Subject: Three-axis robot for our small assembly cells

Hello,

We build bench-sized assembly cells and need a three-axis Cartesian robot for them: a base axis, an upright column and an overhanging horizontal arm. We would take 300 a year.

It has to carry 10 kg, gripper included, near the tip of the arm. We need 380 mm of travel along the base, 280 mm across it and 300 mm vertically, at 400 mm/s on every axis, and it must return to a taught point within 0.05 mm. With the arm withdrawn, nothing on the working side may stand more than 130 mm from the base's centreline, because trays are lifted out there.

The robot may be 1,000 mm long along the base, 950 mm high and 55 kg, so that two fitters can place it. Our bed has M8 threads in two rows 60 mm apart, four to a row at 180 mm pitch. Our grippers use M5 or M6 screws in pairs 70 mm apart, repeated every 100 mm along the arm, and one 5 mm dowel.

The hall is dry, with some dust and dropped screws. The supply is 230 V, with 1,550 W of rated motor power. The load must stay up when power fails, and guard stops follow stop category 1 of EN 60204-1. Our installer supplies the cabinet and lays the cables across the axes. Position sensors must be changeable without removing a cover.

We are aiming at a works cost of €4,200 with motors but without the cabinet, and €30,000 of one-off tooling. You machine and assemble linear axes. As you told us, your mills hold guideway straightness only up to 600 mm of length; anything longer has to go to your one grinder.

Regards,
Cell engineering

**Design reasoning**

## What the strokes, the overhang and the stops demand

The controller must turn back before the limit sensors, so I reserve 11 mm at each end of a stroke. I also add about 50 mm per axis for gripper offsets. That gives 450 mm along the base (X), 350 mm across (Y) and 375 mm vertically (Z) between buffers, of which 428, 328 and 353 mm are usable.

Three load cases govern:

- **Lifting.** Arm, saddle plate and carriages weigh an estimated 12 kg. With the payload, 22 kg × 9.81 = 216 N.
- **Overhang.** At full reach the last M6 gripper holes are 395 mm from the middle of the arm's carriage: 98 N × 0.395 m = 39 N m. If Z stops at peak thrust on its way down, it takes 9 J / (2,040 − 216) N = 4.9 mm, or 25 m/s², and the moment rises to 10 × (9.8 + 25) × 0.395 = about 140 N m.
- **Emergency stop.** At 500 mm/s, X, Z and Y hold about 22, 9 and 5 J, rotating parts included. These are estimates, still to be tested.

## Which half of the arm moves, and what drives it

| Choice | Taken | Rejected, and why |
|---|---|---|
| Arm | The arm's body slides through a carriage held by the column | A fixed arm with a sliding tool spans the 280 mm travel all the time, so it cannot clear the 130 mm line |
| Drive | Ball screws, 10 mm lead, direct | A belt at 100 mm a turn needs 216 × 0.1 / 2π = 3.4 N m to hold Z, against 1.27 N m, so it needs a reducer. A 5 mm lead gives 250 mm/s at 3,000 rpm |
| Body material | Aluminium | The base body weighs 6.2 kg (about 3,200 mm² × 720 mm). In steel it adds 12 kg and takes 45 kg to 57 kg |
| Body form | Extruded | Milled from a solid 170 × 56 × 720 mm bar, 18.5 kg is bought to keep 6 kg |
| Profile sizes | Three sizes of one module | The base's profile would make the arm's body 4.8 kg, not 1.9 kg, and the column lifts it |

The three modules share one construction: two rails on the body's floor, a screw between them, a bearing block at the motor end and a cover over the top. The bodies are 170, 136 and 102 mm wide.

## Thrust through each screw

Thrust is about 2π × torque × 0.85 / lead. Motors of 750, 400 and 400 W use the 1,550 W exactly.

| Axis | Motor, screw | Rated / peak thrust | Needed to stop between sensor and buffer | Grip of nut carrier |
|---|---|---|---|---|
| X | 2.4 N m, 25 × 10 | 1,275 / 3,825 N | 22 J / 8 mm = 2,750 N | 6,000 N |
| Z | 1.27 N m, 20 × 10 | 680 / 2,040 N | 9 J / 10 mm + 216 N = 1,116 N | 3,000 N |
| Y | 1.27 N m, 16 × 10 | 680 / 2,040 N | 5 J / 7.5 mm = 667 N | 3,000 N |

The 750 W motor goes on X, which moves the most mass and turns the largest screw. At peak thrust X stops in 5.8 of its 8 mm, which leaves 2.2 mm, or 4.4 ms at 500 mm/s, for sensor, controller and drive to react. Their delay must be established before release.

The nut carriers hold by friction. An M5 at 5 N m pulls 5 / (0.2 × 0.005) = 5,000 N, and I take a friction of 0.15. Four screws hold 3,000 N, too little for X's peak, so X has eight.

Each screw has a matched pair of angular contact bearings at the motor end and a floating bearing at the other. On the column the pair is at the top, so the load hangs on the screw. Z's motor has a 1.3 N m brake; the load needs 216 × 0.01 / 2π = 0.34 N m.

## Guides that find their own line

The right rail lies against a shoulder in the body. The left rail is 0.2 mm clear of its own and is tightened as the carriage is run along, so the two cannot fight each other.

The arm's guide blocks are the closest together, 68 mm along the rail. In Z's emergency stop the payload's overhang puts 140 / 0.068 / 2 = 1,030 N sideways on each, besides the weight and the arm's own overhang. The base's blocks, 79 mm apart, carry more: the 300 N m of X's stop, worked out below, puts 300 / 0.079 / 2 = 1,900 N on each. Block and bearing ratings are to be confirmed with the supplier.

## Keeping the column upright

An emergency stop of X at peak thrust takes 22 J / 3,825 N = 5.8 mm, which is 0.5² / (2 × 0.0058) = 22 m/s². On 22 kg, up to 464 mm above the foot plate, that bends the column's foot with about 220 N m. The column's own mass, roughly 9 kg centred near 370 mm, brings this to about 300 N m. A 15 mm back plate alone would bend over the 42 mm below the lowest column screws and let the arm swing 2.4 mm. Two 15 mm gussets, 58 mm deep at the foot, cut that to less than 0.2 mm. A stop of Y at peak thrust, in 5 J / 2,040 N = 2.5 mm or at 51 m/s², bends the foot sideways with 17 × 51 × 0.464 = 400 N m. There the back plate is 120 mm wide and sees 11 MPa.

## Dust, sensors and leads

On base and column the carriage climbs over the body's wall, dips under the cover's skirt and rises outside it. In this labyrinth the narrowest gaps at the carriage are 1.3 mm. Elsewhere the opening, 13 mm wide on the base and 11 mm on the column, faces the bed or the rear, so dropped screws cannot fall in and I fit no sealing band. The arm has no labyrinth: its carriage passes through a 16 mm slot between wall and cover on each side. Dropped screws would fall into the upper slot, so an aluminium angle of 40 × 15 × 2 mm roofs it from motor plate to end plate. Measured from the gripper face, the slot lies at 29.5 to 45.5 mm and the roof at 29.3 to 69.3 mm. The carriage's flag screws pass 1.35 mm beneath it, its raised front edge keeps screws from rolling off towards the wall, and the upper sensors still lift straight out.

Thirteen slotted sensors sit outside the bodies, each on two M3 screws with a plug beneath. Their leads run in ducts inside the walls to four M8 sockets. Motor leads end in free plugs, and back plate and saddle plate have M5 threads for the installer's chain brackets. There are no hoses.

## Making 300 sets a year

Four extruded profiles in three sizes need twelve dies, which leaves €2,500 for each; a die-casting tool for one 720 mm body could take the whole tooling budget.

| Pieces | Material | Process |
|---|---|---|
| Bodies, covers, carriages, motor blocks | aluminium 6063-T6 | extruded, sawn, machined, anodised |
| Sensor brackets, arm's roof | aluminium 6063-T6 | sawn from angle, drilled, anodised |
| Nut carriers, tail blocks | aluminium 6061-T6 | milled, bored, anodised |
| Motor plates, end plates, adapter | aluminium 6061-T6 | milled, painted |
| Foot, back and saddle plates, gussets | aluminium 6061-T6 | milled from plate, anodised |
| Bearing retainers, spacers | steel C45 | turned, blackened; the spacers' faces ground |
| Flags, carrier shims | stainless steel 304 | laser-cut; the column's flag bent |

Column and arm bodies, 590 and 564 mm long, stay within the mills' 600 mm. Of the bodies, only the 720 mm base goes to the grinder. Motors, screws, rails, blocks, bearings, couplings, buffers and sensors are bought.

## Building and greasing it

Sensors and rails go on the body first. On base and column the screw unit follows, then shims and carriage. The arm's carriage passes under its screw, so it goes in before it. Motor, end plate and cover close each module. The bracket is bolted to the base, the column to the bracket from behind, and the arm, with its saddle plate, to the column. The arm's roof goes on last, as it hides the saddle plate's upper screws. For greasing, the cover is slid off and the gun reaches the nut's nipple through a notch in the carriage.

Z's brake is inside its motor, so the arm must be lowered onto its buffers before that motor is changed. A motor that has failed higher up cannot do that, and a prop under the carriage would have to fit any gap from 19 to 394 mm. So each robot comes with a split clamp collar for Z's screw, whose lever reaches 80 mm from the screw's middle. The column's cover is slid off and the collar tightened on the bare screw before the motor is loosened. One M5 grips with 5,000 × 0.15 × 0.01 = 7.5 N m, against the load's 0.34 N m. The lever rests on the body's wall with about 6 N; laid on the wrong side, it meets the other wall within half a turn, or 5 mm. The collar is a loose tool and is not in the model below.

## Check against the brief

| Target | Verdict |
|---|---|
| Travel 380 × 280 × 300 mm | Met: 428 × 328 × 353 mm; how much of the 280 mm must lie beside the base is open, see below |
| 10 kg near the tip | Thrust and nut carriers suffice; guides, other joints and tip deflection to be tested |
| 400 mm/s | Motors give 10 mm × 3,000 / 60 = 500 mm/s; whether X's nut may run at the 2,400 rpm needed is a question for its supplier |
| Return within 0.05 mm | Not shown: the nuts' axial play has yet to be specified and the screws' warming worked out (8 K moves X's nut by 0.05 mm at the far end of its stroke); then to be tested |
| 130 mm with arm withdrawn | Met: 118 mm at the foot plate, arm tip 101 mm |
| 1,000 mm long, 950 mm high | Met: 907 mm over motor and sensor socket, 836 mm |
| 55 kg | 45 kg estimated; to be weighed |
| Bed and gripper holes | Screw holes met: eight for M8 at 60 × 180 mm, M5 and M6 pairs at 70 × 100 mm; dowel holes lie midway between the first M5, the last M5 and the last M6 holes, but where the grippers carry their dowel is still to be asked |
| 230 V, 1,550 W | Met: drives for 200–240 V; 750 + 400 + 400 = 1,550 W |
| Load held without power | Met: 1.3 against 0.34 N m |
| Stop category 1 | Drives stop the axes, torque goes 0.2 s later; to be tested with the cabinet |
| Sensors changed with covers on | Met: all thirteen are outside, on two screws and a plug each |
| Dust and dropped screws | Base and column keep out dropped screws; the arm's roof stops those that fall straight, and those that bounce are to be tried. Dust can still drift into the arm, so the need for brush strips in its slots must be settled, and no axis has an ingress rating. The base's sensors have 5 mm slots that open upward; a guard over them against small screws isn't in the model yet |
| €4,200; €30,000 tooling | Not costed, which must be done before release; served by extruded profiles, direct drives and one shim for all axes |

Open points, and limits for the cell:

- X's buffers take 21 J and screw friction about 2 J, against an estimated 22 J. That is too close to rely on if the drive and its dynamic brake both fail. X must be held to the 400 mm/s asked, which leaves 22 × 0.8² = 14 J, or get larger buffers.
- The first 72 mm of usable cross travel, at the last M5 gripper holes, lies over the base and the path of its foot plate. Trays beside them get 256 mm, 24 mm less than the 280 mm asked. Whether all of that must lie beside the base is to be asked; if so, the gripper must be offset by 24 mm, or the arm and its stroke lengthened.
- With the withdrawn arm on its buffers, its motor reaches 612 mm behind the base's centreline, and the guard must allow for it.
- Gripper screws may enter the arm by 12 mm at most; the guide blocks pass at 13.5 mm.

## Bouncing screws and the grippers' dowel

- Between the arm's wall and its roof, 10 mm stay open in front, and between its cover and the roof 15 mm behind. Whether screws that bounce off the wall, the cover or the saddle plate get in there has to be tried.
- A single 5 mm dowel hole, midway between the first M5 holes, would be 400 mm from the last ones. So the arm's body has two more, one midway between the last M5 holes and one midway between the last M6 holes. Where the grippers carry their dowel is still to be asked.

Both hold up the robot's release, because the brief asks for them.

design.py (build123d, millimetres) builds the pieces and their assembly, and ends with product, the parts list, where each made piece names the folder of its shop programs. Its other words: bodies: what moves as one, the first standing still; joins: how the copies of a body hold; joints: a tree, each at 0 in the pose drawn; stops: copies that meet at the end of a range; couples: gears, screws, belts and cables; cables: drawn only; order: each copy with the way it comes from, and how far; show: about six seconds of the product at work; stands: false if it is held, hung or bolted down; mounted: what a wall, door or bench holds; carries: the load of its use; yearly: how many are made in a year; spec: the ratings, loads, sizes and flows of such a product; drives: what moves each axis; tools: tool points with their payload; unit: two parts of one bought reducer or screw; tolerances: datums, sizes and fits that matter, by piece. Part 1 of 3:

FILE: design.py
"""Three-axis cantilever Cartesian robot: base, column and arm are three sizes of one ball-screw module.

A module's own frame: x along the screw, from the body's motor end; y across; z up from the body's underside.
"""
from dataclasses import dataclass, replace
from functools import cache
from math import cos, radians, sin
from types import SimpleNamespace as Sizes

from build123d import *


# ---------------------------------------------------------------- standard parts
# Screws in aluminium are tightened to: M3 1, M4 2.5, M5 5, M6 8.5, M8 20 N m; those in the guide blocks' steel, with thread lock, to: M4 3.5, M5 7 N m
PITCH = {3: 0.5, 4: 0.7, 5: 0.8, 6: 1, 8: 1.25}
CLEARANCE = {3: 3.4, 4: 4.5, 5: 5.5, 6: 6.6, 8: 9}
COUNTERBORE = {4: 7.5, 5: 9.5, 6: 11, 8: 14}
CAP_HEAD = {3: (5.5, 2.5), 4: (7, 3), 5: (8.5, 4), 6: (10, 5), 8: (13, 6)}  # ISO 4762: across, key
BUTTON_HEAD = {3: (5.7, 1.65, 2), 4: (7.6, 2.2, 2.5)}  # ISO 7380: across, high, key
SUNK_HEAD = Sizes(size=4, length=10, d=8.96, key=2.5)  # ISO 10642 M4
SMALL_PIN, LARGE_PIN = Sizes(d=5, length=16, sunk=6), Sizes(d=6, length=20, sunk=9)  # ISO 2338
CIRCLIP_GROOVE = {10: 9.6, 15: 14.3, 17: 16.2}  # DIN 471
KEYS = {10: (3, 8, 1.8, 1.4), 12: (4, 8, 2.5, 1.8), 14: (5, 22, 3, 2.3), 15: (5, 16, 3, 2.3), 19: (6, 27, 3.5, 2.8)}  # DIN 6885: side, length, depths in shaft and hub
SEAT_GRIP = 0.01  # m5 journals in the bearings' inner rings
LEAD_IN, PIN_GRIP, PIN_SLOT = 0.5, 0.02, 1  # a dowel is pressed into one piece and slips into the other; the second of a pair runs in a short slot
LEAD, RPM = 10, 3000  # of all three ball screws

# AC servo motors with the usual 60 and 80 mm flanges
MOTOR_60 = Sizes(side=60, length=118, flange=6.5, flat=18.5, flute=6, pilot=50, circle=70, screw=(5, 16), shaft=14, shaft_length=30,
                 cap=22, rotor=30, stack=44, box=(61, 90, 14), encoder_box=9, power_at=55, encoder_at=95, watts=400, torque=1.27)
MOTOR_80 = Sizes(side=80, length=142, flange=8, flat=23.5, flute=8, pilot=70, circle=90, screw=(6, 18), shaft=19, shaft_length=35,
                 cap=22, rotor=42, stack=50, box=(50, 76, 10), encoder_box=0, power_at=63, encoder_at=95, watts=750, torque=2.4)
PILOT_HEIGHT, BOX_WIDTH, MOTOR_LEAD, PLUG_AT = 3, 24, 6, 84
MOTOR_CAP = Sizes(dome=48, rise=1.5, tie=(15.5, 27.5), notch=(9, 7, 4.5), screw=(15, 25.5), head=(5, 2))  # of the 60 mm motor
PLUG = Sizes(collar=5, body=16, nose=12, side=12, encoder_poles=8)
PLUG_KINDS = {4: (5.4, "power", "250 V 20 A"), 6: (4.2, "power", "250 V 13 A"), 8: (3, "signal", "50 V 3 A")}  # by poles: pitch, use, rating; none fits another's socket

# Low-profile ball guides
GUIDE_20 = Sizes(size=20, rail_high=15.5, high=28, lift=6, wide=42, long=69, steel=48, rows=(-16, 16), across=16, thread=5, deep=7.5,
                 screw=(5, 16), sunk=8.5, rail_grams=2.1, grams=240)
GUIDE_15 = Sizes(size=15, rail_high=12.5, high=24, lift=4.5, wide=34, long=57, steel=40, rows=(-13, 13), across=13, thread=4, deep=6,
                 screw=(4, 14), sunk=5.3, rail_grams=1.25, grams=150)
GUIDE_15_SHORT = Sizes(**{**vars(GUIDE_15), "long": 40, "steel": 23, "rows": (0,), "grams": 90})
RAIL_PITCH, GUIDE_PLAY, NIPPLE = 60, 0.03, 5
# The right rail lies against the body's shoulder, and both rows of blocks against the carriage's. The left rail is clear of its shoulder:
# it is tightened screw by screw as the carriage is run along
RAIL_FLOAT, BLOCK_SHOULDER = 0.2, 2.5
WHEEL_RELIEF = Sizes(wide=2.5, deep=1, under=0.5)  # at the foot of the rails' shoulders, where the guideway is ground
RAIL_END = Sizes(edge=15, sunk=4.5, thread=7.1, hole=8.2)  # a further screw at each end of the arm's rails, in a blind thread
GREASE = Sizes(thread=6, stub=5, flats=7, collar=4, head=6.5, neck=4.5, inside=6)  # the ball nut's nipple ends this far inside the carriage
SHIM = Sizes(long=27, wide=8, thick=0.5, pitch=17, spacing=28)  # chosen from 0.4 to 0.6, so that the nut runs free beside the fixed bearings

# Jaw couplings with clamp hubs
COUPLING_40 = Sizes(d=40, hub=20, gap=10, screw=(4, 12), offset=14, seat=4, grams=60)
COUPLING_30 = Sizes(d=30, hub=11, gap=8, screw=(3, 10), offset=10.5, seat=3.5, grams=18)

# Polyurethane buffers, 90 Shore A, in pockets that take their bulge. Within the 6 that they stand out, a pair takes 21, 16 and 7 J
BUFFER_20 = Sizes(d=20, long=16, stud=6, stud_length=8, pocket=25, grams=9)
BUFFER_15 = Sizes(d=15, long=12, stud=4, stud_length=6, pocket=21, grams=4)
BUFFER_10 = Sizes(d=10, long=12, stud=4, stud_length=6, pocket=14, grams=2)
SOCKET = Sizes(thread=8, pitch=1, hole=8.2, flats=10, flange=3, barrel=21, nut=2)  # M8 panel socket, put in from the inside
SLOT = Sizes(mouth=3.4, lip=1.2, wide=5.8, room=2.1, deep=5)  # takes a DIN 562 M3 square nut
SQUARE_NUT = Sizes(side=5.5, high=1.8)
SENSOR = Sizes(wide=13.4, slot=5, slot_deep=9, tab=3, pitch=26, lead=1.6, lead_hole=7, screw=(3, 6))
SENSOR_PLUG = Sizes(wide=4, thick=2.8, long=5, key=0.5, sunk=0.5, play=0.1)  # in the sensor's underside, over the lead's hole
DUCT = Sizes(mouth=6.4, lip=1.2, wide=7.4, deep=4, barb=0.6, grip=0.2)  # for the sensor leads, inside the walls
BUSH = Sizes(head=10, high=1.5, long=3, grip=0.2)  # where the base's sensor leads pass its wall
EARTH = Sizes(screw=(4, 8), washer=8, thick=0.8)
T_SENSOR = Sizes(span=25.5, holes=9.3, thick=6, back=3.5, reach=19.5, plug=8.5)
L_SENSOR = Sizes(tail=18, thick=7, high=15.5, holes=(-12, 3.5))

# ---------------------------------------------------------------- the three modules
STOCK = 0.5  # on extruded faces that are milled
PLATE, SHEET = 12, 1.5
CROWN_WALL, COVER_WALL, COVER_PLAY = 2.5, 2, 0.5
RUN, HEADROOM = 1.3, 1.5  # round a moving carriage, and over it, where the cover may bow
RETAINER_SPIGOT, RETAINER_GAP, BEARING_SHOULDER, SPIGOT, BLOCK_GAP = 1.8, 0.3, 4, 3, 0.5
SPIGOT_PLAY, RETAINER_PLAY, WINDOW_FLOOR = 0.04, 0.06, 5
CORNER, EDGE = 6.5, 0.3

BASE = Sizes(
    name="Base", length=720, half=85, edge=1, wall=9, wall_top=56, slot_z=32, stroke=450, carriage_at=190, axis=50, thrust=1275,
    crown=85, shoulder=80, skirt=53, cover_half=100, crown_half=58, slope=8, cover_r=7, cover_screws=((10, 704), 37),
    ports=((80.5, 52), (76.5, 9)), end_plate=5, adapter=12, motor=MOTOR_80, lead_side=1, poles=4,
    carriage=160, outer=113, strip_top=88, strip_y=107, strip_x=(-67.5, -40, 40, 67.5), strip_screw=(6, 20), strip_pin=LARGE_PIN,
    sensors=(160, 186, 592, 618), sensor_sides=(-1,),
    # floor, guides and drive
    floor=14, seat=16, rib=(39, 19), seat_out=71, gutter=13, guide=GUIDE_20, rail_y=53.7, rail_holes=(118, 10), block_screw=(5, 25),
    arch=28.5, drop=93, void=(57, 60, 12, 20), notch=(20, 64), relief=(26, 64),
    screw=25, journal=17, drive_end=15, coupling=COUPLING_40, lock_nut=(28, 5), spacer=5,
    fixed=("7203", 17, 40, 12), free=("6003", 17, 35, 10), lip=34, retainer=(58, 49, 4), retainer_screw=(4, 12),
    nut=Sizes(d=40, flange=62, flats=44, thick=12, body=42, circle=51, angle=30, port=20.5, screw=(6, 25), at=-20, grams=450),
    carrier=Sizes(long=82, half=28, y=23.5, first=28, shim_pairs=2, screw=(5, 12), sunk=5.2, thread=10.5),
    tower=54, foot=(70.5, 20), foot_y=62, foot_x=(22, 64), pin_x=43, foot_screw=(8, 35), cavity=43, spigot=48,
    buffer=BUFFER_20, proud=(6, 6), buffers=(40, 67), tail_buffers=(40, 56), tail_x=709, socket=(-68.5, 51), earth=(30, 1, 44))
COLUMN = Sizes(
    name="Column", length=590, half=68, edge=1, wall=7.2, wall_top=46, slot_z=10.2, stroke=375, carriage_at=167, axis=33, thrust=680,
    crown=68, shoulder=64, skirt=41, cover_half=81, crown_half=41, slope=5, cover_r=6, cover_screws=((-5, 595), 32.5),
    ports=((64.4, 41.5), (45, 4.6)), end_plate=PLATE, adapter=0, motor=MOTOR_60, lead_side=-1, poles=6,
    carriage=140, outer=92.5, strip_top=70, strip_y=87.3, strip_x=(-61, 61), strip_screw=(5, 20), strip_pin=SMALL_PIN,
    # sensors, floor, guides and drive
    sensors=(138, 164, 515), sensor_sides=(-1,),
    floor=10, seat=8, rib=None, seat_out=56.8, gutter=7, guide=GUIDE_15, rail_y=42.5, rail_holes=(87, 9), block_screw=(4, 30),
    arch=22.8, drop=75.3, void=(47, 46.5, 9, 19), notch=(20, 54), relief=(26, 62),
    screw=20, journal=15, drive_end=12, coupling=COUPLING_30, lock_nut=(25, 5), spacer=2,
    fixed=("7002", 15, 32, 9), free=("6002", 15, 32, 9), lip=27, retainer=(45, 38.5, 3.5), retainer_screw=(3, 10),
    nut=Sizes(d=36, flange=58, flats=40, thick=10, body=40, circle=47, angle=40, port=18, screw=(5, 20), at=5, grams=330),
    carrier=Sizes(long=48, half=22.5, y=18.5, first=23, shim_pairs=1, screw=(5, 12), sunk=6, thread=8.8),
    tower=46, foot=(56, 18), foot_y=51.3, foot_x=(22, 56), pin_x=39, foot_screw=(5, 25), cavity=35, spigot=40,
    buffer=BUFFER_15, proud=(5, 6), buffers=(34, 41), tail_buffers=(34, 41), tail_x=None, socket=(39, 35), earth=(12, -1, 33))
ARM = Sizes(
    name="Arm", length=564, half=51, edge=3, wall=11.5, wall_top=29.5, slot_z=9.3, stroke=350, carriage_at=146, axis=48, thrust=680,
    crown=72, shoulder=67.5, skirt=45.5, cover_half=46.3, crown_half=26, slope=6, cover_r=4, cover_screws=((10, 555.5), 19),
    ports=((45.3, 24.5), (8, 5)), end_plate=8, adapter=0, motor=MOTOR_60, lead_side=-1, poles=4,
    carriage=120, outer=56.5, strip_top=77, strip_y=52, strip_x=(-45, -15, 15, 45), strip_screw=(5, 20), strip_pin=SMALL_PIN,
    sensors=(152.5, 178.5, 509), sensor_sides=(-1, 1),
    rail_y=21, rail_holes=(137, 7), foot_y=30, foot_x=(20.5, 39), pin_x=61, tail_x=555.5,
    # floor, guides and drive
    floor=8, seat=9, rib=(10, 11), seat_out=36.5, gutter=6, guide=GUIDE_15_SHORT, block_screw=(4, 8),
    notch=(17, 49), screw=16, journal=12, drive_end=10, coupling=COUPLING_30, lock_nut=(22, 4), spacer=7,
    fixed=("7001", 12, 28, 8), free=("6000", 10, 26, 8), lip=24, retainer=(41, 35, 3.5), retainer_screw=(3, 10),
    nut=Sizes(d=28, flange=48, flats=30, thick=10, body=33, circle=38, angle=30, port=16, screw=(5, 20), at=-11, grams=170),
    carrier=Sizes(long=33, half=22, y=31.5, first=8, shim_pairs=1, screw=(5, 16), ear=(37.5, 8), window=(56, 52), trough=(11, 5.5)),
    tower=24.5, foot=(36.5, 37), foot_screw=(5, 45), cavity=35, spigot=40,
    buffer=BUFFER_10, proud=(6, 6), buffers=(28.5, 37.5), tail_buffers=(19, 37.5), socket=(38, 55), earth=(30, 1, 24.5))
MODULES = BASE, COLUMN, ARM

for m in MODULES:
    m.wall_in, m.rail_edge = m.half - m.wall, m.rail_y - m.guide.size / 2
    m.under, m.ceiling = m.seat + m.guide.high, m.crown - CROWN_WALL  # the carriage's underside, the cover's inside
    m.belly = m.under - BLOCK_SHOULDER  # the shoulders for the guide blocks reach down to here
    m.block_edge = m.rail_y + m.guide.wide / 2 * (1 if m is ARM else -1)  # outside the blocks on the arm, inside on the others
    m.carrier.shim_x = [m.carrier.first + SHIM.pitch / 2 + k * SHIM.spacing for k in range(m.carrier.shim_pairs)]
    m.carrier.x = [x + side * SHIM.pitch / 2 for x in m.carrier.shim_x for side in (-1, 1)]  # two screws through each shim
    m.lead_z = 18 if m is BASE else m.slot_z + T_SENSOR.plug
    m.block_x = (m.carriage - m.guide.long) / 2 - NIPPLE - 1  # the grease nipples face outward, just inside the carriage's ends
    m.wing, m.strip_in = m.skirt - RUN, m.cover_half + RUN
    m.carrier_top, m.carriage_top = m.axis + m.nut.d / 2 + 3, m.ceiling - HEADROOM
    m.shoulder_top = m.rib[1] if m.rib else m.floor
    m.straddle = m.shoulder_top + 0.5  # the bearing blocks' underside, over the rails' shoulders
    m.block_top = m.ceiling if m.tail_x else m.shoulder - 4
    # along the screw, from the motor's face to its far end
    m.motor_at = -PLATE - m.adapter
    m.spider_at = m.motor_at + m.motor.shaft_length
    m.screw_at = m.spider_at + m.coupling.gap
    m.lock_at = m.screw_at + m.coupling.hub + 0.5
    m.bearings_at = m.lock_at + m.lock_nut[1] + m.spacer
    m.bearings_end = m.bearings_at + 2 * m.fixed[3]
    m.block_end = m.bearings_end + RETAINER_SPIGOT - RETAINER_GAP
    m.start = m.block_end + m.proud[0]
    m.end = m.start + m.carriage + m.stroke
    m.tail_at = m.end + m.proud[1]
    m.free_at = m.tail_at + (4 if m.tail_x else 0.3)
    m.screw_end = m.free_at + m.free[3] + 2.5
    m.rail = m.block_end + 4, m.tail_at - 4
    m.travel = m.start + m.carriage / 2 - m.carriage_at, m.end - m.carriage / 2 - m.carriage_at

BASE_MOUNT = Sizes(first=90, pitch=180, count=4, y=30, size=8)
COLUMN_MOUNT = Sizes(first=240, pitch=80, count=5, y=22, screw=(6, 25), pins=(280, 520))
COLUMN_END_PINS = 25, 5  # they set the end plate, and with it the screw's lower bearing, to the rails
CHAIN = Sizes(thread=5, pitch=20, rows=(45, 365), edge=(20, 40))  # for the brackets of the installer's cable chains, whose other ends go in the bodies' slots
TOOL_HOLES = Sizes(first=117, pitch=100, count=5, y=35, beside=10, threads=(5, 6))  # a tool's screws may go 12 in: the guide blocks pass at 13.5
ARM_FACE = Sizes(relief=19, groove=43, side_groove=20, wide=1.2, deep=0.6)
ARM_PLATE_TOP = 78
ARM_SIDE = Sizes(z=58, x=(-52, -41, 0, 41, 52))
ADAPTER = Sizes(circle=57, screw=(5, 12))
FLAG_RECESS = Sizes(long=38, top=72, deep=4, holes=10, z=62)
# The flags trip the limit sensors 7.5 to 10 before the buffers; from full speed a drive stops its axis within 6.6
BASE_FLAG = Sizes(long=32, top=68, tongue=26, tip=35.5)
COLUMN_FLAG = Sizes(long=22, holes=5.5, foot=19, high=9.5)
ARM_FLAG = Sizes(tongue=(13, 35), tip=22, high=10, end=57)
# An angle over the arm's upper slot: the flag's screws pass 1.35 beneath it, and it ends 0.5 short of the sensors. Its screws go into the motor plate and the end plate
ROOF = Sizes(long=584, middle=280, foot=40, high=15, wall=2, y=61, z=29.3, screw=(3, 8), screws=([(-6, 5.5), (-6, 32)], [(568, 5.5)]))
BRACKET = Sizes(long=50, shelf=32, high=13, wall=3, top=27, holes=15)

# ---------------------------------------------------------------- what joins the modules
FOOT = Sizes(wide=236, thick=15, spare=(66.5, 57.5))
BACK = Sizes(x=-15, wide=120, high=400, thick=15, screws=(-30, 0, 30), screw=(8, 25), pins=48)
GUSSET = Sizes(foot=58, top=24, thick=15, screws=(18, 43), rows=(50, 150, 250, 350), screw=(6, 20))
SADDLE = Sizes(wide=194, thick=16)
COLUMN_GAP, PAYLOAD = 0.5, 10

FOOT_TOP = BASE.strip_top + FOOT.thick
COLUMN_Y = PLATE + BASE.carriage_at + BACK.x
COLUMN_Z = FOOT_TOP + COLUMN_GAP + COLUMN.end_plate + COLUMN.length
GUSSET_Y = (BACK.wide - GUSSET.thick) / 2
BASE.frame = Plane((0, PLATE, 0), x_dir=(0, 1, 0), z_dir=(0, 0, 1)).location
COLUMN.frame = Plane((0, COLUMN_Y, COLUMN_Z), x_dir=(0, 0, -1), z_dir=(0, -1, 0)).location
ARM.frame = Plane((-ARM.carriage_at, COLUMN_Y - COLUMN.strip_top - SADDLE.thick - ARM.strip_top, COLUMN_Z - COLUMN.carriage_at),
                  x_dir=(1, 0, 0), z_dir=(0, 1, 0)).location

UP, DOWN, LEFT, RIGHT, FRONT, REAR = (0, 0, 1), (0, 0, -1), (0, 1, 0), (0, -1, 0), (-1, 0, 0), (1, 0, 0)
SIDES = -1, 1
BELOW = Align.CENTER, Align.CENTER, Align.MAX
ABOVE = Align.CENTER, Align.CENTER, Align.MIN


# ---------------------------------------------------------------- holes and outlines
@dataclass(frozen=True)
class Holes:
    """Like holes in one face. way: out of that face; depth: of the full diameter d."""
    name: str
    way: tuple
    at: list
    d: float
    depth: float
    through: bool = False
    kind: str = "drilled"  # or tapped, reamed, milled, bored, slot
    thread: float = 0
    pitch: float = 0
    thread_depth: float = 0
    counterbore: tuple = (0, 0)
    mouth: float = 0  # across the countersink or lead-in
    along: tuple = ()  # a slot's direction
    flat: bool = False  # its floor has no drill point


def tapped(name, way, at, size, depth, through=False, pitch=0):
    pitch = pitch or PITCH[size]
    return Holes(name, way, at, round(size - pitch, 1), depth if through else depth + 3 * pitch, through, "tapped", size, pitch, depth)


def clear(name, way, at, size, depth, sunk=0):
    return Holes(name, way, at, CLEARANCE[size], depth, True, counterbore=(COUNTERBORE[size], sunk) if sunk else (0, 0))


def countersunk(name, way, at, depth):
    return replace(clear(name, way, at, SUNK_HEAD.size, depth), mouth=SUNK_HEAD.d)


def reamed(name, way, at, d, depth, through=False):
    return Holes(name, way, at, d, depth, through, "reamed", mouth=round(d) + 2 * LEAD_IN)


def hole_and_slot(name, way, at, d, depth, through=True):
    """For two dowels that stand in another piece: the hole places, the slot sets the direction."""
    hole = reamed(name, way, at[:1], d, depth, through)
    return hole, replace(hole, name=f"{name} slot", at=at[1:], kind="slot", along=tuple((Vector(at[1]) - Vector(at[0])).normalized()))


def bored(name, way, at, d, depth, through=False):
    return Holes(name, way, [at], d, depth, through, "bored", mouth=d + 2 * LEAD_IN)


def milled(name, way, at, d, depth, through=False):
    return Holes(name, way, at, d, depth, through, "milled")


def table(*groups):
    return {holes.name: holes for holes in groups if holes}


def drill(holes):
    """Cuts a table of holes into the part that is being built."""
    for h in holes.values():
        if h.kind == "slot":
            mouth = Plane(h.at[0], x_dir=h.along, z_dir=h.way)
            for wide, depth, taper in ((h.d, h.depth, 0), (h.mouth, LEAD_IN, 45)):
                with BuildSketch(mouth) as slot:
                    SlotCenterToCenter(PIN_SLOT, wide)
                extrude(slot.sketch, -depth, taper=taper, mode=Mode.SUBTRACT)
            continue
        with Locations(*[Plane(point, z_dir=h.way) for point in h.at]):
            for d, depth in ((h.d, h.depth), (h.thread, h.thread_depth), h.counterbore):
                if d:
                    Cylinder(d / 2, depth, align=BELOW, mode=Mode.SUBTRACT)
            if h.mouth:
                Cone(h.d / 2, h.mouth / 2, (h.mouth - h.d) / 2, align=BELOW, mode=Mode.SUBTRACT)


def pairs(xs, y, z):
    return [(x, side * y, z) for x in xs for side in SIDES]


def row(first, pitch, count):
    return [first + k * pitch for k in range(count)]


def circle_of_four(x, z, circle, angle=45):
    """Four points about the screw's axis, at this angle above and below the level."""
    y, up = circle / 2 * cos(radians(angle)), circle / 2 * sin(radians(angle))
    return [(x, a * y, z + b * up) for a, b in ((1, 1), (-1, 1), (-1, -1), (1, -1))]


def outline(corners):
    """A face through corners (u, v) or (u, v, radius)."""
    with BuildSketch() as sketch:
        Polygon(*[c[:2] for c in corners], align=None)
        for u, v, r in (c for c in corners if len(c) == 3):
            fillet(sketch.vertices().sort_by_distance((u, v, 0))[0], r)
    return sketch.face()


def symmetric(half, other=None):
    """A face from the corners of one half, counter-clockwise; the other half is their mirror image, or that of its own corners."""
    return outline([*half, *[(-c[0], *c[1:]) for c in reversed(other or half)]])


def across(face, x):
    return Plane.YZ.offset(x) * face


# ---------------------------------------------------------------- body
def body_section(m, stock=0):
    s, z, f = SLOT, m.slot_z, ARM_FACE
    slot = [(0, s.mouth), (s.lip, s.mouth), (s.lip, s.wide), (s.lip + s.room, s.wide), (s.lip + s.room, s.mouth), (s.deep, s.mouth)]
    underside, side = [], [(m.half - d, z - w / 2) for d, w in slot] + [(m.half - d, z + w / 2) for d, w in reversed(slot)]
    if m is ARM:
        a, b = f.groove - f.wide / 2, f.groove + f.wide / 2
        underside = [(f.relief - 1, f.deep / 2), (f.relief - 1, -stock), (a, -stock), (a, f.deep), (b, f.deep), (b, -stock)]
        a, b = f.side_groove - f.wide / 2, f.side_groove + f.wide / 2
        side += [(m.half, a), (m.half - f.deep, a), (m.half - f.deep, b), (m.half, b)]
    steps = [(0, DUCT.mouth), (DUCT.lip, DUCT.mouth), (DUCT.lip, DUCT.wide), (DUCT.deep, DUCT.wide)]
    duct = [(m.wall_in + d, m.lead_z + w / 2) for d, w in steps] + [(m.wall_in + d, m.lead_z - w / 2) for d, w in reversed(steps)]
    corner = [(m.half - m.edge, -stock)] * bool(stock) + [(m.half - m.edge, 0), (m.half, m.edge)]

    def half(shoulder):
        middle = [(shoulder, m.rib[1]), (m.rib[0], m.rib[1]), (m.rib[0], m.floor, 1)] if m.rib else [(shoulder, m.floor)]
        r, y = WHEEL_RELIEF, shoulder - stock
        root = [(y + r.wide, m.seat + stock), (y + r.wide, m.seat - r.deep), (y - r.under, m.seat - r.deep), (y - r.under, m.seat + r.under), (shoulder, m.seat + r.under)]
        return [*underside, *corner, *side, (m.half, m.wall_top, 1), (m.wall_in, m.wall_top, 1), *duct, (m.wall_in, m.gutter),
                (m.seat_out, m.gutter), (m.seat_out, m.seat + stock), *root, *middle]

    return symmetric(half(m.rail_edge - RAIL_FLOAT + stock), half(m.rail_edge + stock))


def rail_ends(m):
    return m.rail[0] + RAIL_END.edge, m.rail[1] - RAIL_END.edge


def end_pins(m):
    return pairs([m.length], *COLUMN_END_PINS)


def socket_holes(way, at, depth):
    return Holes("sockets", way, at, SOCKET.hole, depth, True)


def ports(m, x, far=False):
    """Where the end plates' screws enter the body; the arm's end cap has the upper two only."""
    return [(x, side * y, z) for y, z in (m.ports[:1] if far and m is ARM else m.ports) for side in SIDES]


def body_holes(m):
    own = []
    if m is BASE:
        k = BASE_MOUNT
        own = [clear("bed screws", UP, pairs(row(k.first, k.pitch, k.count), k.y, m.floor), k.size, m.floor, k.size + 0.5)]
    if m is COLUMN:
        k = COLUMN_MOUNT
        own = [tapped("back plate screws", DOWN, pairs(row(k.first, k.pitch, k.count), k.y, 0), k.screw[0], m.floor, True),
               reamed("back plate dowels", DOWN, [(x, 0, 0) for x in k.pins], LARGE_PIN.d - PIN_GRIP, m.floor, True),
               reamed("end plate dowels", REAR, end_pins(m), SMALL_PIN.d - PIN_GRIP, SMALL_PIN.sunk + 1),
               socket_holes(RIGHT, [(m.socket[0], -m.half, m.socket[1])], m.wall)]
    if m is ARM:
        k = TOOL_HOLES
        last = k.first + (k.count - 1) * k.pitch
        own = [*[tapped(f"{name} tool screws", DOWN, pairs(row(first, k.pitch, k.count), k.y, 0), size, m.seat, True)
                 for name, first, size in zip(("small", "large"), (k.first, k.first + k.beside), k.threads)],
               reamed("tool dowels", UP, [(x, 0, m.floor) for x in (k.first, last, last + k.beside)], SMALL_PIN.d, m.floor, True),
               replace(tapped("rail end screws", UP, pairs(rail_ends(m), m.rail_y, m.seat), m.guide.screw[0], RAIL_END.thread), depth=RAIL_END.hole, flat=True)]
    leads = [Holes(f"sensor leads {'left' if side > 0 else 'right'}", (0, side, 0), [(x, side * m.half, m.lead_z) for x in m.sensors],
                   SENSOR.lead_hole, m.wall - DUCT.deep, True) for side in m.sensor_sides]
    x, side, z = m.earth
    return table(
        tapped("rail screws", UP, pairs(row(m.rail_holes[0], RAIL_PITCH, m.rail_holes[1]), m.rail_y, m.seat), m.guide.screw[0], m.seat, True),
        tapped("block screws", UP, pairs([*m.foot_x, *([m.tail_x] if m.tail_x else [])], m.foot_y, m.seat), m.foot_screw[0], m.seat, True),
        reamed("block dowels", UP, pairs([m.pin_x], m.foot_y, m.seat), SMALL_PIN.d - PIN_GRIP, m.seat, True),
        tapped("motor plate screws", FRONT, ports(m, 0), 4, 10),
        tapped("end plate screws", REAR, ports(m, m.length, True), 4, 10),
        tapped("earth screw", (0, side, 0), [(x, side * m.half, z)], EARTH.screw[0], m.wall, True), *own, *leads)


def body(m):
    section = across(body_section(m), 0)
    with BuildPart() as part:
        extrude(section, m.length, dir=REAR)
        drill(body_holes(m))
    return part.part


# ---------------------------------------------------------------- cover
def cover_outside(m):
    return [(m.cover_half, m.shoulder, m.cover_r), (m.crown_half + m.slope, m.shoulder, CORNER), (m.crown_half, m.crown, 3)]


def cover_inside(m, play=0):
    y, z = m.cover_half - COVER_WALL - play, m.shoulder - COVER_WALL - play
    return [(y, z, m.cover_r - COVER_WALL - play), (m.crown_half + m.slope - 1 - 2 * play, z, CORNER), (m.crown_half - 2 * play, m.ceiling, 2)]


def cover_section(m):
    inside = [*reversed(cover_inside(m)), (m.cover_half - COVER_WALL, m.skirt)]
    half = [*inside, (m.cover_half, m.skirt), *cover_outside(m)]
    return symmetric(half)


def cover_span(m):
    """The column's cover lies over both end plates; the others butt against the motor plate."""
    return -PLATE if m is COLUMN else 0.3, m.length + m.end_plate


def cover_holes(m):
    return table(countersunk("cover screws", UP, pairs(*m.cover_screws, m.crown), CROWN_WALL))


def cover_threads(m, end):
    return tapped("cover screws", UP, pairs([m.cover_screws[0][end]], m.cover_screws[1], m.ceiling), SUNK_HEAD.size, 8.5)


def cover(m):
    start, end = cover_span(m)
    section = across(cover_section(m), start)
    with BuildPart() as part:
        extrude(section, end - start, dir=REAR)
        drill(cover_holes(m))
    return part.part


# ---------------------------------------------------------------- carriage, with x from its middle, and nut carrier
def carriage_section(m, stock=0):
    """As extruded, its underside is flat; the seats of the guide blocks are milled into it, and leave their shoulders."""
    under, top = m.belly if stock else m.under, m.strip_top + stock
    shoulder = [] if stock else [(m.block_edge, m.belly), (m.block_edge, m.under)]
    strip = [(m.outer, top), (m.strip_in, top), (m.strip_in, m.wing, 1)]
    if m is ARM:  # a tray that passes under the screw
        y, thick = m.carrier.trough
        return symmetric([*reversed(shoulder), (m.outer, m.belly), *strip[:2], (m.strip_in, m.wing + stock), *[(y + 3, m.wing + stock)] * bool(stock),
                          (y + 3, m.wing), (y, m.under + thick, 2)])
    over, roof = m.wall_top + RUN, m.shoulder - COVER_WALL - HEADROOM  # an arch that climbs over the wall and dips under the skirt
    arch = symmetric([(m.arch, m.carrier_top - stock), (m.arch, m.belly), *shoulder, (m.wall_in - RUN, under), (m.wall_in - RUN, over, 1), (m.half + RUN, over, 1),
                      (m.half + RUN, under), (m.outer, under), *strip, (m.drop, m.wing, 1), (m.drop, roof, 4), (m.crown_half + m.slope - 3, roof),
                      (m.crown_half - 2, m.carriage_top)])
    y, z, wide, high = m.void
    with BuildSketch() as section:
        add(arch)
        with Locations((y, z), (-y, z)):
            RectangleRounded(wide, high, 3, mode=Mode.SUBTRACT)
    return section.face()


def guide_places(m):
    return pairs((-m.block_x, m.block_x), m.rail_y, m.seat)


def carrier_points(m, z):
    return pairs([m.nut.at + x for x in m.carrier.x], m.carrier.y, z)


def carriage_holes(m):
    g, (size, length) = m.guide, m.block_screw
    top = m.wing if m is ARM else m.carriage_top
    seat = m.under + length - g.deep + 1.5 if m is BASE else m.under + length - g.deep + 1
    blocks = [(x + dx, y + side * g.across, top) for x, y, _ in guide_places(m) for dx in g.rows for side in SIDES]
    if m is BASE:
        r = FLAG_RECESS
        flag = [tapped("flag screws", RIGHT, [(side * r.holes, r.deep - m.outer, r.z) for side in SIDES], 3, m.outer - r.deep - m.strip_in, True)]
    elif m is COLUMN:
        flag = [tapped("flag screws", DOWN, [(side * COLUMN_FLAG.holes, -m.strip_y, m.under) for side in SIDES], 3, 6)]
    else:
        flag = [tapped(f"flag screws {name}", (0, side, 0), [(x, side * m.outer, ARM_SIDE.z) for x in ARM_SIDE.x], 3, m.outer - m.strip_in, True)
                for name, side in (("right", -1), ("left", 1))]
    carrier = (tapped("carrier screws", UP, carrier_points(m, top), 5, top - m.under, True) if m is ARM else
               clear("carrier screws", UP, carrier_points(m, top), 5, top - m.carrier_top, m.carrier.sunk))
    return table(clear("block screws", UP, blocks, size, top - m.under, top - seat), carrier,
                 tapped("strip screws", UP, pairs(m.strip_x, m.strip_y, m.strip_top), m.strip_screw[0], 2.2 * m.strip_screw[0]),
                 reamed("strip dowels", UP, pairs([0], m.strip_y, m.strip_top), m.strip_pin.d - PIN_GRIP, m.strip_pin.sunk + 1), *flag)


def notch(m):
    """Middle, length and width of the room at the motor end for the retainer and a grease gun; it is open to that end."""
    deep, wide = m.notch
    return -m.carriage / 2, 2 * deep, wide


def nut_room(m):
    """Middle, length and width of the arm's window for the nut, or of the others' relief for its flange."""
    return (0, *m.carrier.window) if m is ARM else (m.nut.at - m.nut.thick / 2, *m.relief)


def carriage(m):
    section = across(carriage_section(m), -m.carriage / 2)
    with BuildPart() as part:
        extrude(section, m.carriage, dir=REAR)
        if m is BASE:
            with BuildSketch(Plane.XZ.offset(m.outer)), Locations((0, m.under)):
                RectangleRounded(FLAG_RECESS.long, 2 * (FLAG_RECESS.top - m.under), CORNER)
            extrude(amount=-FLAG_RECESS.deep, mode=Mode.SUBTRACT)
        for (middle, long, wide), top in ((notch(m), m.carriage_top), (nut_room(m), m.wing if m is ARM else m.carrier_top)):
            with BuildSketch(Plane.XY.offset(m.belly)), Locations((middle, 0)):
                RectangleRounded(long, wide, CORNER)
            extrude(amount=top - m.belly, mode=Mode.SUBTRACT)
        drill(carriage_holes(m))
    return part.part


def carrier_seat(m):
    """The face that lies on the shims."""
    return m.wing + SHIM.thick if m is ARM else m.carrier_top - SHIM.thick


def carrier_section(m):
    c, low, seat = m.carrier, 2 * m.axis - m.carrier_top, carrier_seat(m)
    if m is ARM:  # with ears over the tray; its foot clears the guide blocks' end caps
        y, thick = c.ear
        return symmetric([(c.half, m.under - 0.5), (c.half, seat), (y, seat), (y, seat + thick), (c.half, seat + thick), (c.half, m.carrier_top)])
    return symmetric([(c.half, low), (c.half, seat)])


def shim_outline():
    return rectangle(-SHIM.long / 2, SHIM.long / 2, SHIM.wide)


def shim_holes():
    return table(clear("screws", UP, [(side * SHIM.pitch / 2, 0, SHIM.thick) for side in SIDES], 5, SHIM.thick))


@cache
def make_carrier_shim():
    return flat_plate(shim_outline(), SHIM.thick, shim_holes())


def carrier_holes(m):
    c, n = m.carrier, m.nut
    fixing = (clear("carriage screws", UP, pairs(c.x, c.y, carrier_seat(m) + c.ear[1]), c.screw[0], c.ear[1]) if m is ARM else
              tapped("carriage screws", UP, pairs(c.x, c.y, carrier_seat(m)), c.screw[0], c.thread))
    return table(bored("nut seat", FRONT, (0, 0, m.axis), n.d, c.long, True), fixing,
                 tapped("flange screws", FRONT, circle_of_four(0, m.axis, n.circle, n.angle), n.screw[0], n.screw[1] - n.thick + 1.5))


def nut_carrier(m):
    """x from the face that takes the nut's flange."""
    section = across(carrier_section(m), 0)
    with BuildPart() as part:
        extrude(section, m.carrier.long, dir=REAR)
        drill(carrier_holes(m))
    return part.part


# ---------------------------------------------------------------- bearing blocks
def block_section(m, play, stock=0, r=()):
    """It stands on the rail seats and straddles their shoulders, with this much play a side."""
    half, high = m.foot
    foot, top, y = m.seat + high, m.block_top + stock, m.rail_edge + play
    return symmetric([(y, m.straddle, *r), (y, m.seat - stock), (half, m.seat - stock), (half, foot, *r), (m.tower, foot, *r), (m.tower, top)])


def motor_block_section(m, stock=0):
    return block_section(m, 0.5, stock, (1,))


def buffer_holes(m, way, x, place, proud, thick):
    """Two pockets in the face at x of a piece this thick, and the threads in their floors."""
    b, sunk = m.buffer, m.buffer.long - proud
    through = thick - sunk < 2 * b.stud_length
    return (milled("buffer pockets", way, pairs([x], *place), b.pocket, sunk),
            tapped("buffers", way, pairs([x - way[0] * sunk], *place), b.stud, thick - sunk if through else b.stud_length + 1.5, through))


def foot_holes(m, xs):
    return clear("foot screws", UP, pairs(xs, m.foot_y, m.seat + m.foot[1]), m.foot_screw[0], m.foot[1])


def window(m):
    """Middle, length and width of the opening over the coupling's clamp screw and the lock nut."""
    start, end = m.screw_at, m.bearings_at - BEARING_SHOULDER - 1
    return (start + end) / 2, end - start, 2 * m.coupling.offset + 7


def motor_block_holes(m):
    _, _, outside, _ = m.fixed
    front, (size, length) = BLOCK_GAP - SPIGOT, m.retainer_screw
    shoulder = m.bearings_at - BEARING_SHOULDER
    return table(
        milled("coupling room", FRONT, [(front, 0, m.axis)], m.cavity, shoulder - front),
        milled("shoulder bore", REAR, [(m.block_end, 0, m.axis)], m.lip, m.block_end - shoulder, True),
        bored("bearing seat", REAR, (m.block_end, 0, m.axis), outside, m.block_end - m.bearings_at),
        tapped("retainer screws", REAR, circle_of_four(m.block_end, m.axis, m.retainer[1]), size, length - m.retainer[2] + 1),
        *buffer_holes(m, REAR, m.block_end, m.buffers, m.proud[0], m.block_end),
        *hole_and_slot("dowel", DOWN, pairs([m.pin_x], m.foot_y, m.seat), SMALL_PIN.d, SMALL_PIN.length - SMALL_PIN.sunk + 1, False),
        foot_holes(m, m.foot_x), m.tail_x and cover_threads(m, 0))


def motor_block(m):
    section, (middle, long, wide) = across(motor_block_section(m), BLOCK_GAP), window(m)
    with BuildPart() as part:
        extrude(section, m.block_end - BLOCK_GAP, dir=REAR)
        with BuildSketch(Plane.YZ.offset(BLOCK_GAP)), Locations((0, m.axis)):
            Circle((m.spigot - SPIGOT_PLAY) / 2)
        extrude(amount=-SPIGOT)
        chamfer(part.faces().sort_by(Axis.X)[0].edges(), LEAD_IN)
        with BuildSketch(Plane.XY.offset(m.block_top)), Locations((middle, 0)):
            RectangleRounded(long, wide, CORNER)
        extrude(amount=m.axis + WINDOW_FLOOR - m.block_top, mode=Mode.SUBTRACT)
        drill(motor_block_holes(m))
    return part.part


def tail_holes(m, end):
    """The floating bearing's bore, and two sunk buffers."""
    thick = end - m.tail_at
    return [bored("bearing seat", FRONT, (m.tail_at, 0, m.axis), m.free[2], thick, True), *buffer_holes(m, FRONT, m.tail_at, m.tail_buffers, m.proud[1], thick)]


def tail_block_holes(m):
    return table(*tail_holes(m, m.length - BLOCK_GAP), foot_holes(m, [m.tail_x]), cover_threads(m, 1))


def tail_block(m):
    """It is pushed against the right rail's shoulder, and is clear of the other."""
    section = across(block_section(m, 0), m.tail_at)
    with BuildPart() as part:
        extrude(section, m.length - BLOCK_GAP - m.tail_at, dir=REAR)
        drill(tail_block_holes(m))
    return part.part


def retainer_holes(m):
    _, circle, thick = m.retainer
    return table(clear("screws", UP, [(y, z, thick) for _, y, z in circle_of_four(0, 0, circle)], m.retainer_screw[0], thick))


def retainer(m):
    """Its spigot, below z = 0, presses on the outer rings."""
    outside, _, thick = m.retainer
    with BuildPart() as part:
        Cylinder(outside / 2, thick, align=ABOVE)
        Cylinder((m.fixed[2] - RETAINER_PLAY) / 2, RETAINER_SPIGOT, align=BELOW)
        for end in (0, -1):
            chamfer(part.faces().sort_by(Axis.Z)[end].edges(), EDGE)
        Hole(m.lip / 2)
        drill(retainer_holes(m))
    return part.part


def spacer_sizes(m):
    return m.journal + 0.1, m.journal + 5, m.spacer


def spacer(m):
    bore, outside, long = spacer_sizes(m)
    with BuildPart() as part:
        Cylinder(outside / 2, long, align=ABOVE)
        Hole(bore / 2)
    return part.part


# ---------------------------------------------------------------- end plates
def plate_section(m, far):
    """The outline of body and cover; a plate that lies under the cover follows its inside."""
    under = far or m is COLUMN
    edge = m.cover_half - (COVER_WALL + COVER_PLAY) * under
    top = cover_inside(m, COVER_PLAY) if under else cover_outside(m)
    if m is not ARM:
        return symmetric([(m.half, 0, 1), (m.half, m.skirt, CORNER), (edge, m.skirt, 3), *top])
    ear = [(m.half, 0, m.edge), (m.half, ROOF.z, CORNER), (ROOF.y, ROOF.z, 1)]  # on the arm's upper side, for the roof
    if far:
        return symmetric([(m.half, 0, m.edge), (m.half, m.wall_top + 2, 2), (edge, m.skirt - 5, CORNER), *top],
                         [*ear, (ROOF.y, m.skirt - CORNER, 1), (edge, m.skirt - CORNER, CORNER), *top])
    return symmetric([(m.half, 0, m.edge), (m.half, ARM_PLATE_TOP, 6)], [*ear, (ROOF.y, ARM_PLATE_TOP, 6)])


def motor_threads(m, through):
    return tapped("motor screws", FRONT, circle_of_four(m.motor_at, m.axis, m.motor.circle), m.motor.screw[0], through, True)


def motor_pilot(m):
    return bored("motor pilot", FRONT, (m.motor_at, 0, m.axis), m.motor.pilot, PILOT_HEIGHT + 0.5)


def roof_threads(end):
    return tapped("roof screws", RIGHT, [(x, -ROOF.y, ROOF.z + y) for x, y in ROOF.screws[end]], ROOF.screw[0], 8)


def motor_plate_holes(m):
    own = ([tapped("adapter screws", FRONT, circle_of_four(-PLATE, m.axis, ADAPTER.circle), ADAPTER.screw[0], PLATE, True)] if m.adapter else
           [motor_pilot(m), motor_threads(m, PLATE)])
    if m is ARM:
        own += [socket_holes(FRONT, pairs([-PLATE], *m.socket), PLATE), roof_threads(0)]
    return table(bored("block spigot", REAR, (0, 0, m.axis), m.spigot, PLATE, True), clear("body screws", FRONT, ports(m, -PLATE), 4, PLATE, 4.4),
                 *own, not m.tail_x and cover_threads(m, 0))


def motor_plate(m):
    section = across(plate_section(m, False), -PLATE)
    with BuildPart() as part:
        extrude(section, PLATE, dir=REAR)
        drill(motor_plate_holes(m))
    return part.part


def end_plate_holes(m):
    x, thick = m.length + m.end_plate, m.end_plate
    if m is BASE:
        return table(countersunk("body screws", REAR, ports(m, x), thick), socket_holes(REAR, [(x, *m.socket)], thick))
    own = [*tail_holes(m, x), *hole_and_slot("dowel", FRONT, end_pins(m), SMALL_PIN.d, thick), cover_threads(m, 1)] if m is COLUMN else [roof_threads(1)]
    return table(clear("body screws", REAR, ports(m, x, True), 4, thick, 4.4), *own)


def end_plate(m):
    section = across(plate_section(m, True), m.length)
    with BuildPart() as part:
        extrude(section, m.end_plate, dir=REAR)
        drill(end_plate_holes(m))
    return part.part


def adapter_section(m):
    half = m.motor.side / 2
    return symmetric([(half, m.axis - half, 3), (half, m.axis + half, 3)])


def adapter_holes(m):
    floor = motor_pilot(m).depth
    return table(motor_pilot(m), milled("coupling room", FRONT, [(m.motor_at, 0, m.axis)], m.cavity, m.adapter + SPIGOT, True), motor_threads(m, m.adapter),
                 clear("plate screws", FRONT, circle_of_four(m.motor_at + floor, m.axis, ADAPTER.circle), ADAPTER.screw[0], m.adapter - floor, 5.2))


def make_base_motor_adapter():
    m = BASE
    section = across(adapter_section(m), m.motor_at)
    with BuildPart() as part:
        extrude(section, m.adapter, dir=REAR)
        with BuildSketch(Plane.YZ.offset(-PLATE)), Locations((0, m.axis)):
            Circle((m.spigot - SPIGOT_PLAY) / 2)
        extrude(amount=SPIGOT)
        chamfer(part.faces().sort_by(Axis.X)[-1].edges(), LEAD_IN)
        drill(adapter_holes(m))
    return part.part


# ---------------------------------------------------------------- foot plate, back plate, gussets, saddle plate
def rectangle(x0, x1, wide, r=1):
    return outline([(x0, -wide / 2, r), (x1, -wide / 2, r), (x1, wide / 2, r), (x0, wide / 2, r)])


def flat_plate(face, thick, holes):
    with BuildPart() as part:
        extrude(face, thick, dir=UP)
        drill(holes)
    return part.part


def strip_holes(m, thick):
    """For a plate that lies on the strips of this carriage."""
    size = m.strip_screw[0]
    return [clear("carriage screws", UP, pairs(m.strip_x, m.strip_y, thick), size, thick, size + 0.5),
            *hole_and_slot("carriage dowel", DOWN, pairs([0], m.strip_y, 0), m.strip_pin.d, thick)]


def foot_outline():
    return rectangle(-BASE.carriage / 2, BASE.carriage / 2, FOOT.wide)


def foot_plate_holes():
    x, rear, t = BACK.x + BACK.thick / 2, BACK.x + BACK.thick, FOOT.thick
    bracket = [(x, y, 0) for y in BACK.screws] + pairs([rear + d for d in GUSSET.screws], GUSSET_Y, 0)
    return table(*strip_holes(BASE, t), clear("bracket screws", DOWN, bracket, BACK.screw[0], t, BACK.screw[0] + 0.5),
                 *hole_and_slot("back plate dowel", UP, pairs([x], BACK.pins, t), LARGE_PIN.d, t),
                 tapped("spare threads", UP, pairs([FOOT.spare[0]], FOOT.spare[1], t), 4, t, True))


def make_foot_plate():
    return flat_plate(foot_outline(), FOOT.thick, foot_plate_holes())


def back_outline():
    return rectangle(0, BACK.high, BACK.wide)


def back_holes():
    """x up from the foot plate; z = 0 lies against the column."""
    k, t, top = COLUMN_MOUNT, BACK.thick, COLUMN_Z - FOOT_TOP
    return table(clear("column screws", UP, pairs([top - x for x in row(k.first, k.pitch, k.count)], k.y, t), k.screw[0], t),
                 *hole_and_slot("column dowel", DOWN, [(top - x, 0, 0) for x in k.pins], LARGE_PIN.d, t),
                 clear("gusset screws", DOWN, pairs(GUSSET.rows, GUSSET_Y, 0), GUSSET.screw[0], t, GUSSET.screw[0] + 0.5),
                 tapped("chain brackets", UP, pairs(CHAIN.rows, CHAIN.pitch / 2, t), CHAIN.thread, 2 * CHAIN.thread),
                 tapped("foot screws", FRONT, [(0, y, t / 2) for y in BACK.screws], BACK.screw[0], 20.5),
                 reamed("foot dowels", FRONT, pairs([0], BACK.pins, t / 2), LARGE_PIN.d - PIN_GRIP, LARGE_PIN.length - LARGE_PIN.sunk + 1))


def make_back_plate():
    return flat_plate(back_outline(), BACK.thick, back_holes())


def gusset_outline():
    return outline([(0, 0), (BACK.high, 0), (BACK.high, GUSSET.top, 2), (0, GUSSET.foot)])


def gusset_holes():
    z = GUSSET.thick / 2
    return table(tapped("foot screws", FRONT, [(0, y, z) for y in GUSSET.screws], BACK.screw[0], 20.5),
                 tapped("back plate screws", RIGHT, [(x, 0, z) for x in GUSSET.rows], GUSSET.screw[0], 13))


def make_gusset():
    return flat_plate(gusset_outline(), GUSSET.thick, gusset_holes())


def saddle_outline():
    return rectangle(-COLUMN.carriage / 2, COLUMN.carriage / 2, SADDLE.wide)


def saddle_holes():
    """x along the column, y along the arm; z = 0 lies on the column's carriage."""
    m, t = ARM, SADDLE.thick
    return table(*strip_holes(COLUMN, t),
                 clear("arm screws", DOWN, [(y, x, z) for x, y, z in pairs(m.strip_x, m.strip_y, 0)], m.strip_screw[0], t, m.strip_screw[0] + 0.5),
                 tapped("chain brackets", RIGHT, [(side * x, -SADDLE.wide / 2, t / 2) for x in CHAIN.edge for side in SIDES], CHAIN.thread, 2 * CHAIN.thread),
                 *hole_and_slot("arm dowel", UP, [(side * m.strip_y, 0, t) for side in SIDES], m.strip_pin.d, t))


def make_saddle_plate():
    return flat_plate(saddle_outline(), SADDLE.thick, saddle_holes())


# ---------------------------------------------------------------- flags and sensor bracket
def base_flag_outline():
    """y is the height on the carriage."""
    f = BASE_FLAG
    return symmetric([(f.tongue / 2, f.tip, 1), (f.tongue / 2, BASE.under, 1), (f.long / 2, BASE.under, 1), (f.long / 2, f.top, 1)])


def base_flag_holes():
    return table(clear("screws", UP, [(side * FLAG_RECESS.holes, FLAG_RECESS.z, SHEET) for side in SIDES], 3, SHEET))


def make_base_flag():
    return flat_plate(base_flag_outline(), SHEET, base_flag_holes())


def arm_flag_outline():
    f = ARM_FLAG
    (a, b), low, top = f.tongue, ARM_SIDE.z - f.high / 2, ARM_SIDE.z + f.high / 2
    return outline([(a, f.tip, 1), (b, f.tip, 1), (b, low, 2), (f.end, low, 1), (f.end, top, 1), (a, top, 1)])


def arm_flag_holes():
    return table(clear("screws", UP, [(x, ARM_SIDE.z, SHEET) for x in ARM_SIDE.x[-2:]], 3, SHEET))


def make_arm_flag():
    return flat_plate(arm_flag_outline(), SHEET, arm_flag_holes())


def angle_piece(long, foot, high, wall, holes, bent):
    """A foot along y and an upright along z, with the outer corner on the x axis."""
    outer, inner = ((0, 0, 2 * wall), (wall, wall, wall)) if bent else ((0, 0), (wall, wall))
    section = across(outline([outer, (foot, 0), (foot, wall), inner, (wall, high), (0, high)]), -long / 2)
    with BuildPart() as part:
        extrude(section, long, dir=REAR)
        drill(holes)
    return part.part


COLUMN_FLAG.y = COLUMN.half + SENSOR.wide / 2 - SHEET / 2  # in the middle of the sensors' slots
BRACKET.y = BASE.outer - FLAG_RECESS.deep + SHEET / 2 - BASE.half
BRACKET.z = BRACKET.top - BRACKET.wall
BRACKET.shift = (L_SENSOR.tail - L_SENSOR.thick / 2) / 2


def column_flag_holes():
    return table(clear("screws", UP, [(side * COLUMN_FLAG.holes, COLUMN.strip_y - COLUMN_FLAG.y, SHEET) for side in SIDES], 3, SHEET))


def make_column_flag():
    return angle_piece(COLUMN_FLAG.long, COLUMN_FLAG.foot, COLUMN_FLAG.high, SHEET, column_flag_holes(), bent=True)


def bracket_holes():
    """The sensors' tails point to +x."""
    b, (dx, dy) = BRACKET, L_SENSOR.holes
    xs = [side * SENSOR.pitch / 2 - b.shift for side in SIDES]
    return table(clear("slot screws", LEFT, [(side * b.holes, b.wall, BASE.slot_z - b.z) for side in SIDES], 3, b.wall),
                 tapped("sensor screws", UP, [(x - dx, b.y + side * dy, b.wall) for x in xs for side in SIDES], 3, b.wall, True),
                 Holes("leads", UP, [(x, b.y, b.wall) for x in xs], SENSOR.lead_hole, b.wall, True))


def make_base_sensor_bracket():
    return angle_piece(BRACKET.long, BRACKET.shelf, BRACKET.high, BRACKET.wall, bracket_holes(), bent=False)


def arm_roof_holes():
    return table(clear("screws", UP, [(x - ROOF.middle, y, ROOF.wall) for end in ROOF.screws for x, y in end], ROOF.screw[0], ROOF.wall))


def make_arm_roof():
    return angle_piece(ROOF.long, ROOF.foot, ROOF.high, ROOF.wall, arm_roof_holes(), bent=False)


# ---------------------------------------------------------------- the modules' pieces, in their three sizes
def make_base_body(): return body(BASE)
def make_column_body(): return body(COLUMN)
def make_arm_body(): return body(ARM)
def make_base_cover(): return cover(BASE)
def make_column_cover(): return cover(COLUMN)
def make_arm_cover(): return cover(ARM)
def make_base_carriage(): return carriage(BASE)
def make_column_carriage(): return carriage(COLUMN)
def make_arm_carriage(): return carriage(ARM)
def make_base_nut_carrier(): return nut_carrier(BASE)
def make_column_nut_carrier(): return nut_carrier(COLUMN)
def make_arm_nut_carrier(): return nut_carrier(ARM)
def make_base_motor_block(): return motor_block(BASE)
def make_column_motor_block(): return motor_block(COLUMN)
def make_arm_motor_block(): return motor_block(ARM)
def make_base_tail_block(): return tail_block(BASE)
def make_arm_tail_block(): return tail_block(ARM)
def make_base_retainer(): return retainer(BASE)
def make_column_retainer(): return retainer(COLUMN)
def make_arm_retainer(): return retainer(ARM)
def make_base_spacer(): return spacer(BASE)
def make_column_spacer(): return spacer(COLUMN)
def make_arm_spacer(): return spacer(ARM)
def make_base_motor_plate(): return motor_plate(BASE)
def make_column_motor_plate(): return motor_plate(COLUMN)
def make_arm_motor_plate(): return motor_plate(ARM)
def make_base_end_plate(): return end_plate(BASE)
def make_column_end_plate(): return end_plate(COLUMN)
def make_arm_end_plate(): return end_plate(ARM)


# ---------------------------------------------------------------- bought: fasteners
def shank_and_socket(size, length, top, key, deep):
    with Locations((0, 0, -length)):
        Cone(0.38 * size, size / 2, 0.12 * size, align=ABOVE)
    Cylinder(size / 2, length - 0.12 * size, align=BELOW)
    with BuildSketch(Plane.XY.offset(top)) as socket:
        RegularPolygon(key / 2, 6, major_radius=False)
    extrude(socket.sketch, -deep, mode=Mode.SUBTRACT)


@cache
def cap_screw(size, length):
    head, key = CAP_HEAD[size]
    with BuildPart() as part:
        Cylinder(head / 2, size, align=ABOVE)
        chamfer(part.edges().sort_by(Axis.Z)[-1], 0.08 * size)
        shank_and_socket(size, length, size, key, 0.55 * size)
    return part.part


@cache
def button_screw(size, length):
    head, high, key = BUTTON_HEAD[size]
    with BuildPart() as part:
        Cylinder(head / 2, high, align=ABOVE)
        chamfer(part.edges().sort_by(Axis.Z)[-1], 0.75 * high)
        shank_and_socket(size, length, high, key, 0.6 * high)
    return part.part


@cache
def sunk_screw():
    s = SUNK_HEAD
    with BuildPart() as part:
        Cone(s.size / 2, s.d / 2, (s.d - s.size) / 2, align=BELOW)
        shank_and_socket(s.size, s.length, 0, s.key, 1.6)
    return part.part


@cache
def dowel(d, length):
    with BuildPart() as part:
        Cylinder(d / 2, length, align=ABOVE)
        chamfer(part.edges().filter_by(GeomType.CIRCLE), d / 10)
    return part.part


def key(shaft):
    """It stands on z = 0, along y."""
    side, length, _, _ = KEYS[shaft]
    with BuildPart() as part:
        with BuildSketch():
            SlotOverall(length, side, rotation=90)
        extrude(amount=side)
    return part.part


def key_seat(m):
    """On the ball screw's drive end, in its frame."""
    return Plane((0, m.drive_end / 2 - KEYS[m.drive_end][2], m.screw_at + m.coupling.hub / 2), x_dir=REAR, z_dir=LEFT).location


@cache
def make_earth_washer():
    with BuildPart() as part:
        Cylinder(EARTH.washer / 2, EARTH.thick, align=ABOVE)
        Hole(EARTH.screw[0] / 2 + 0.15)
    return part.part
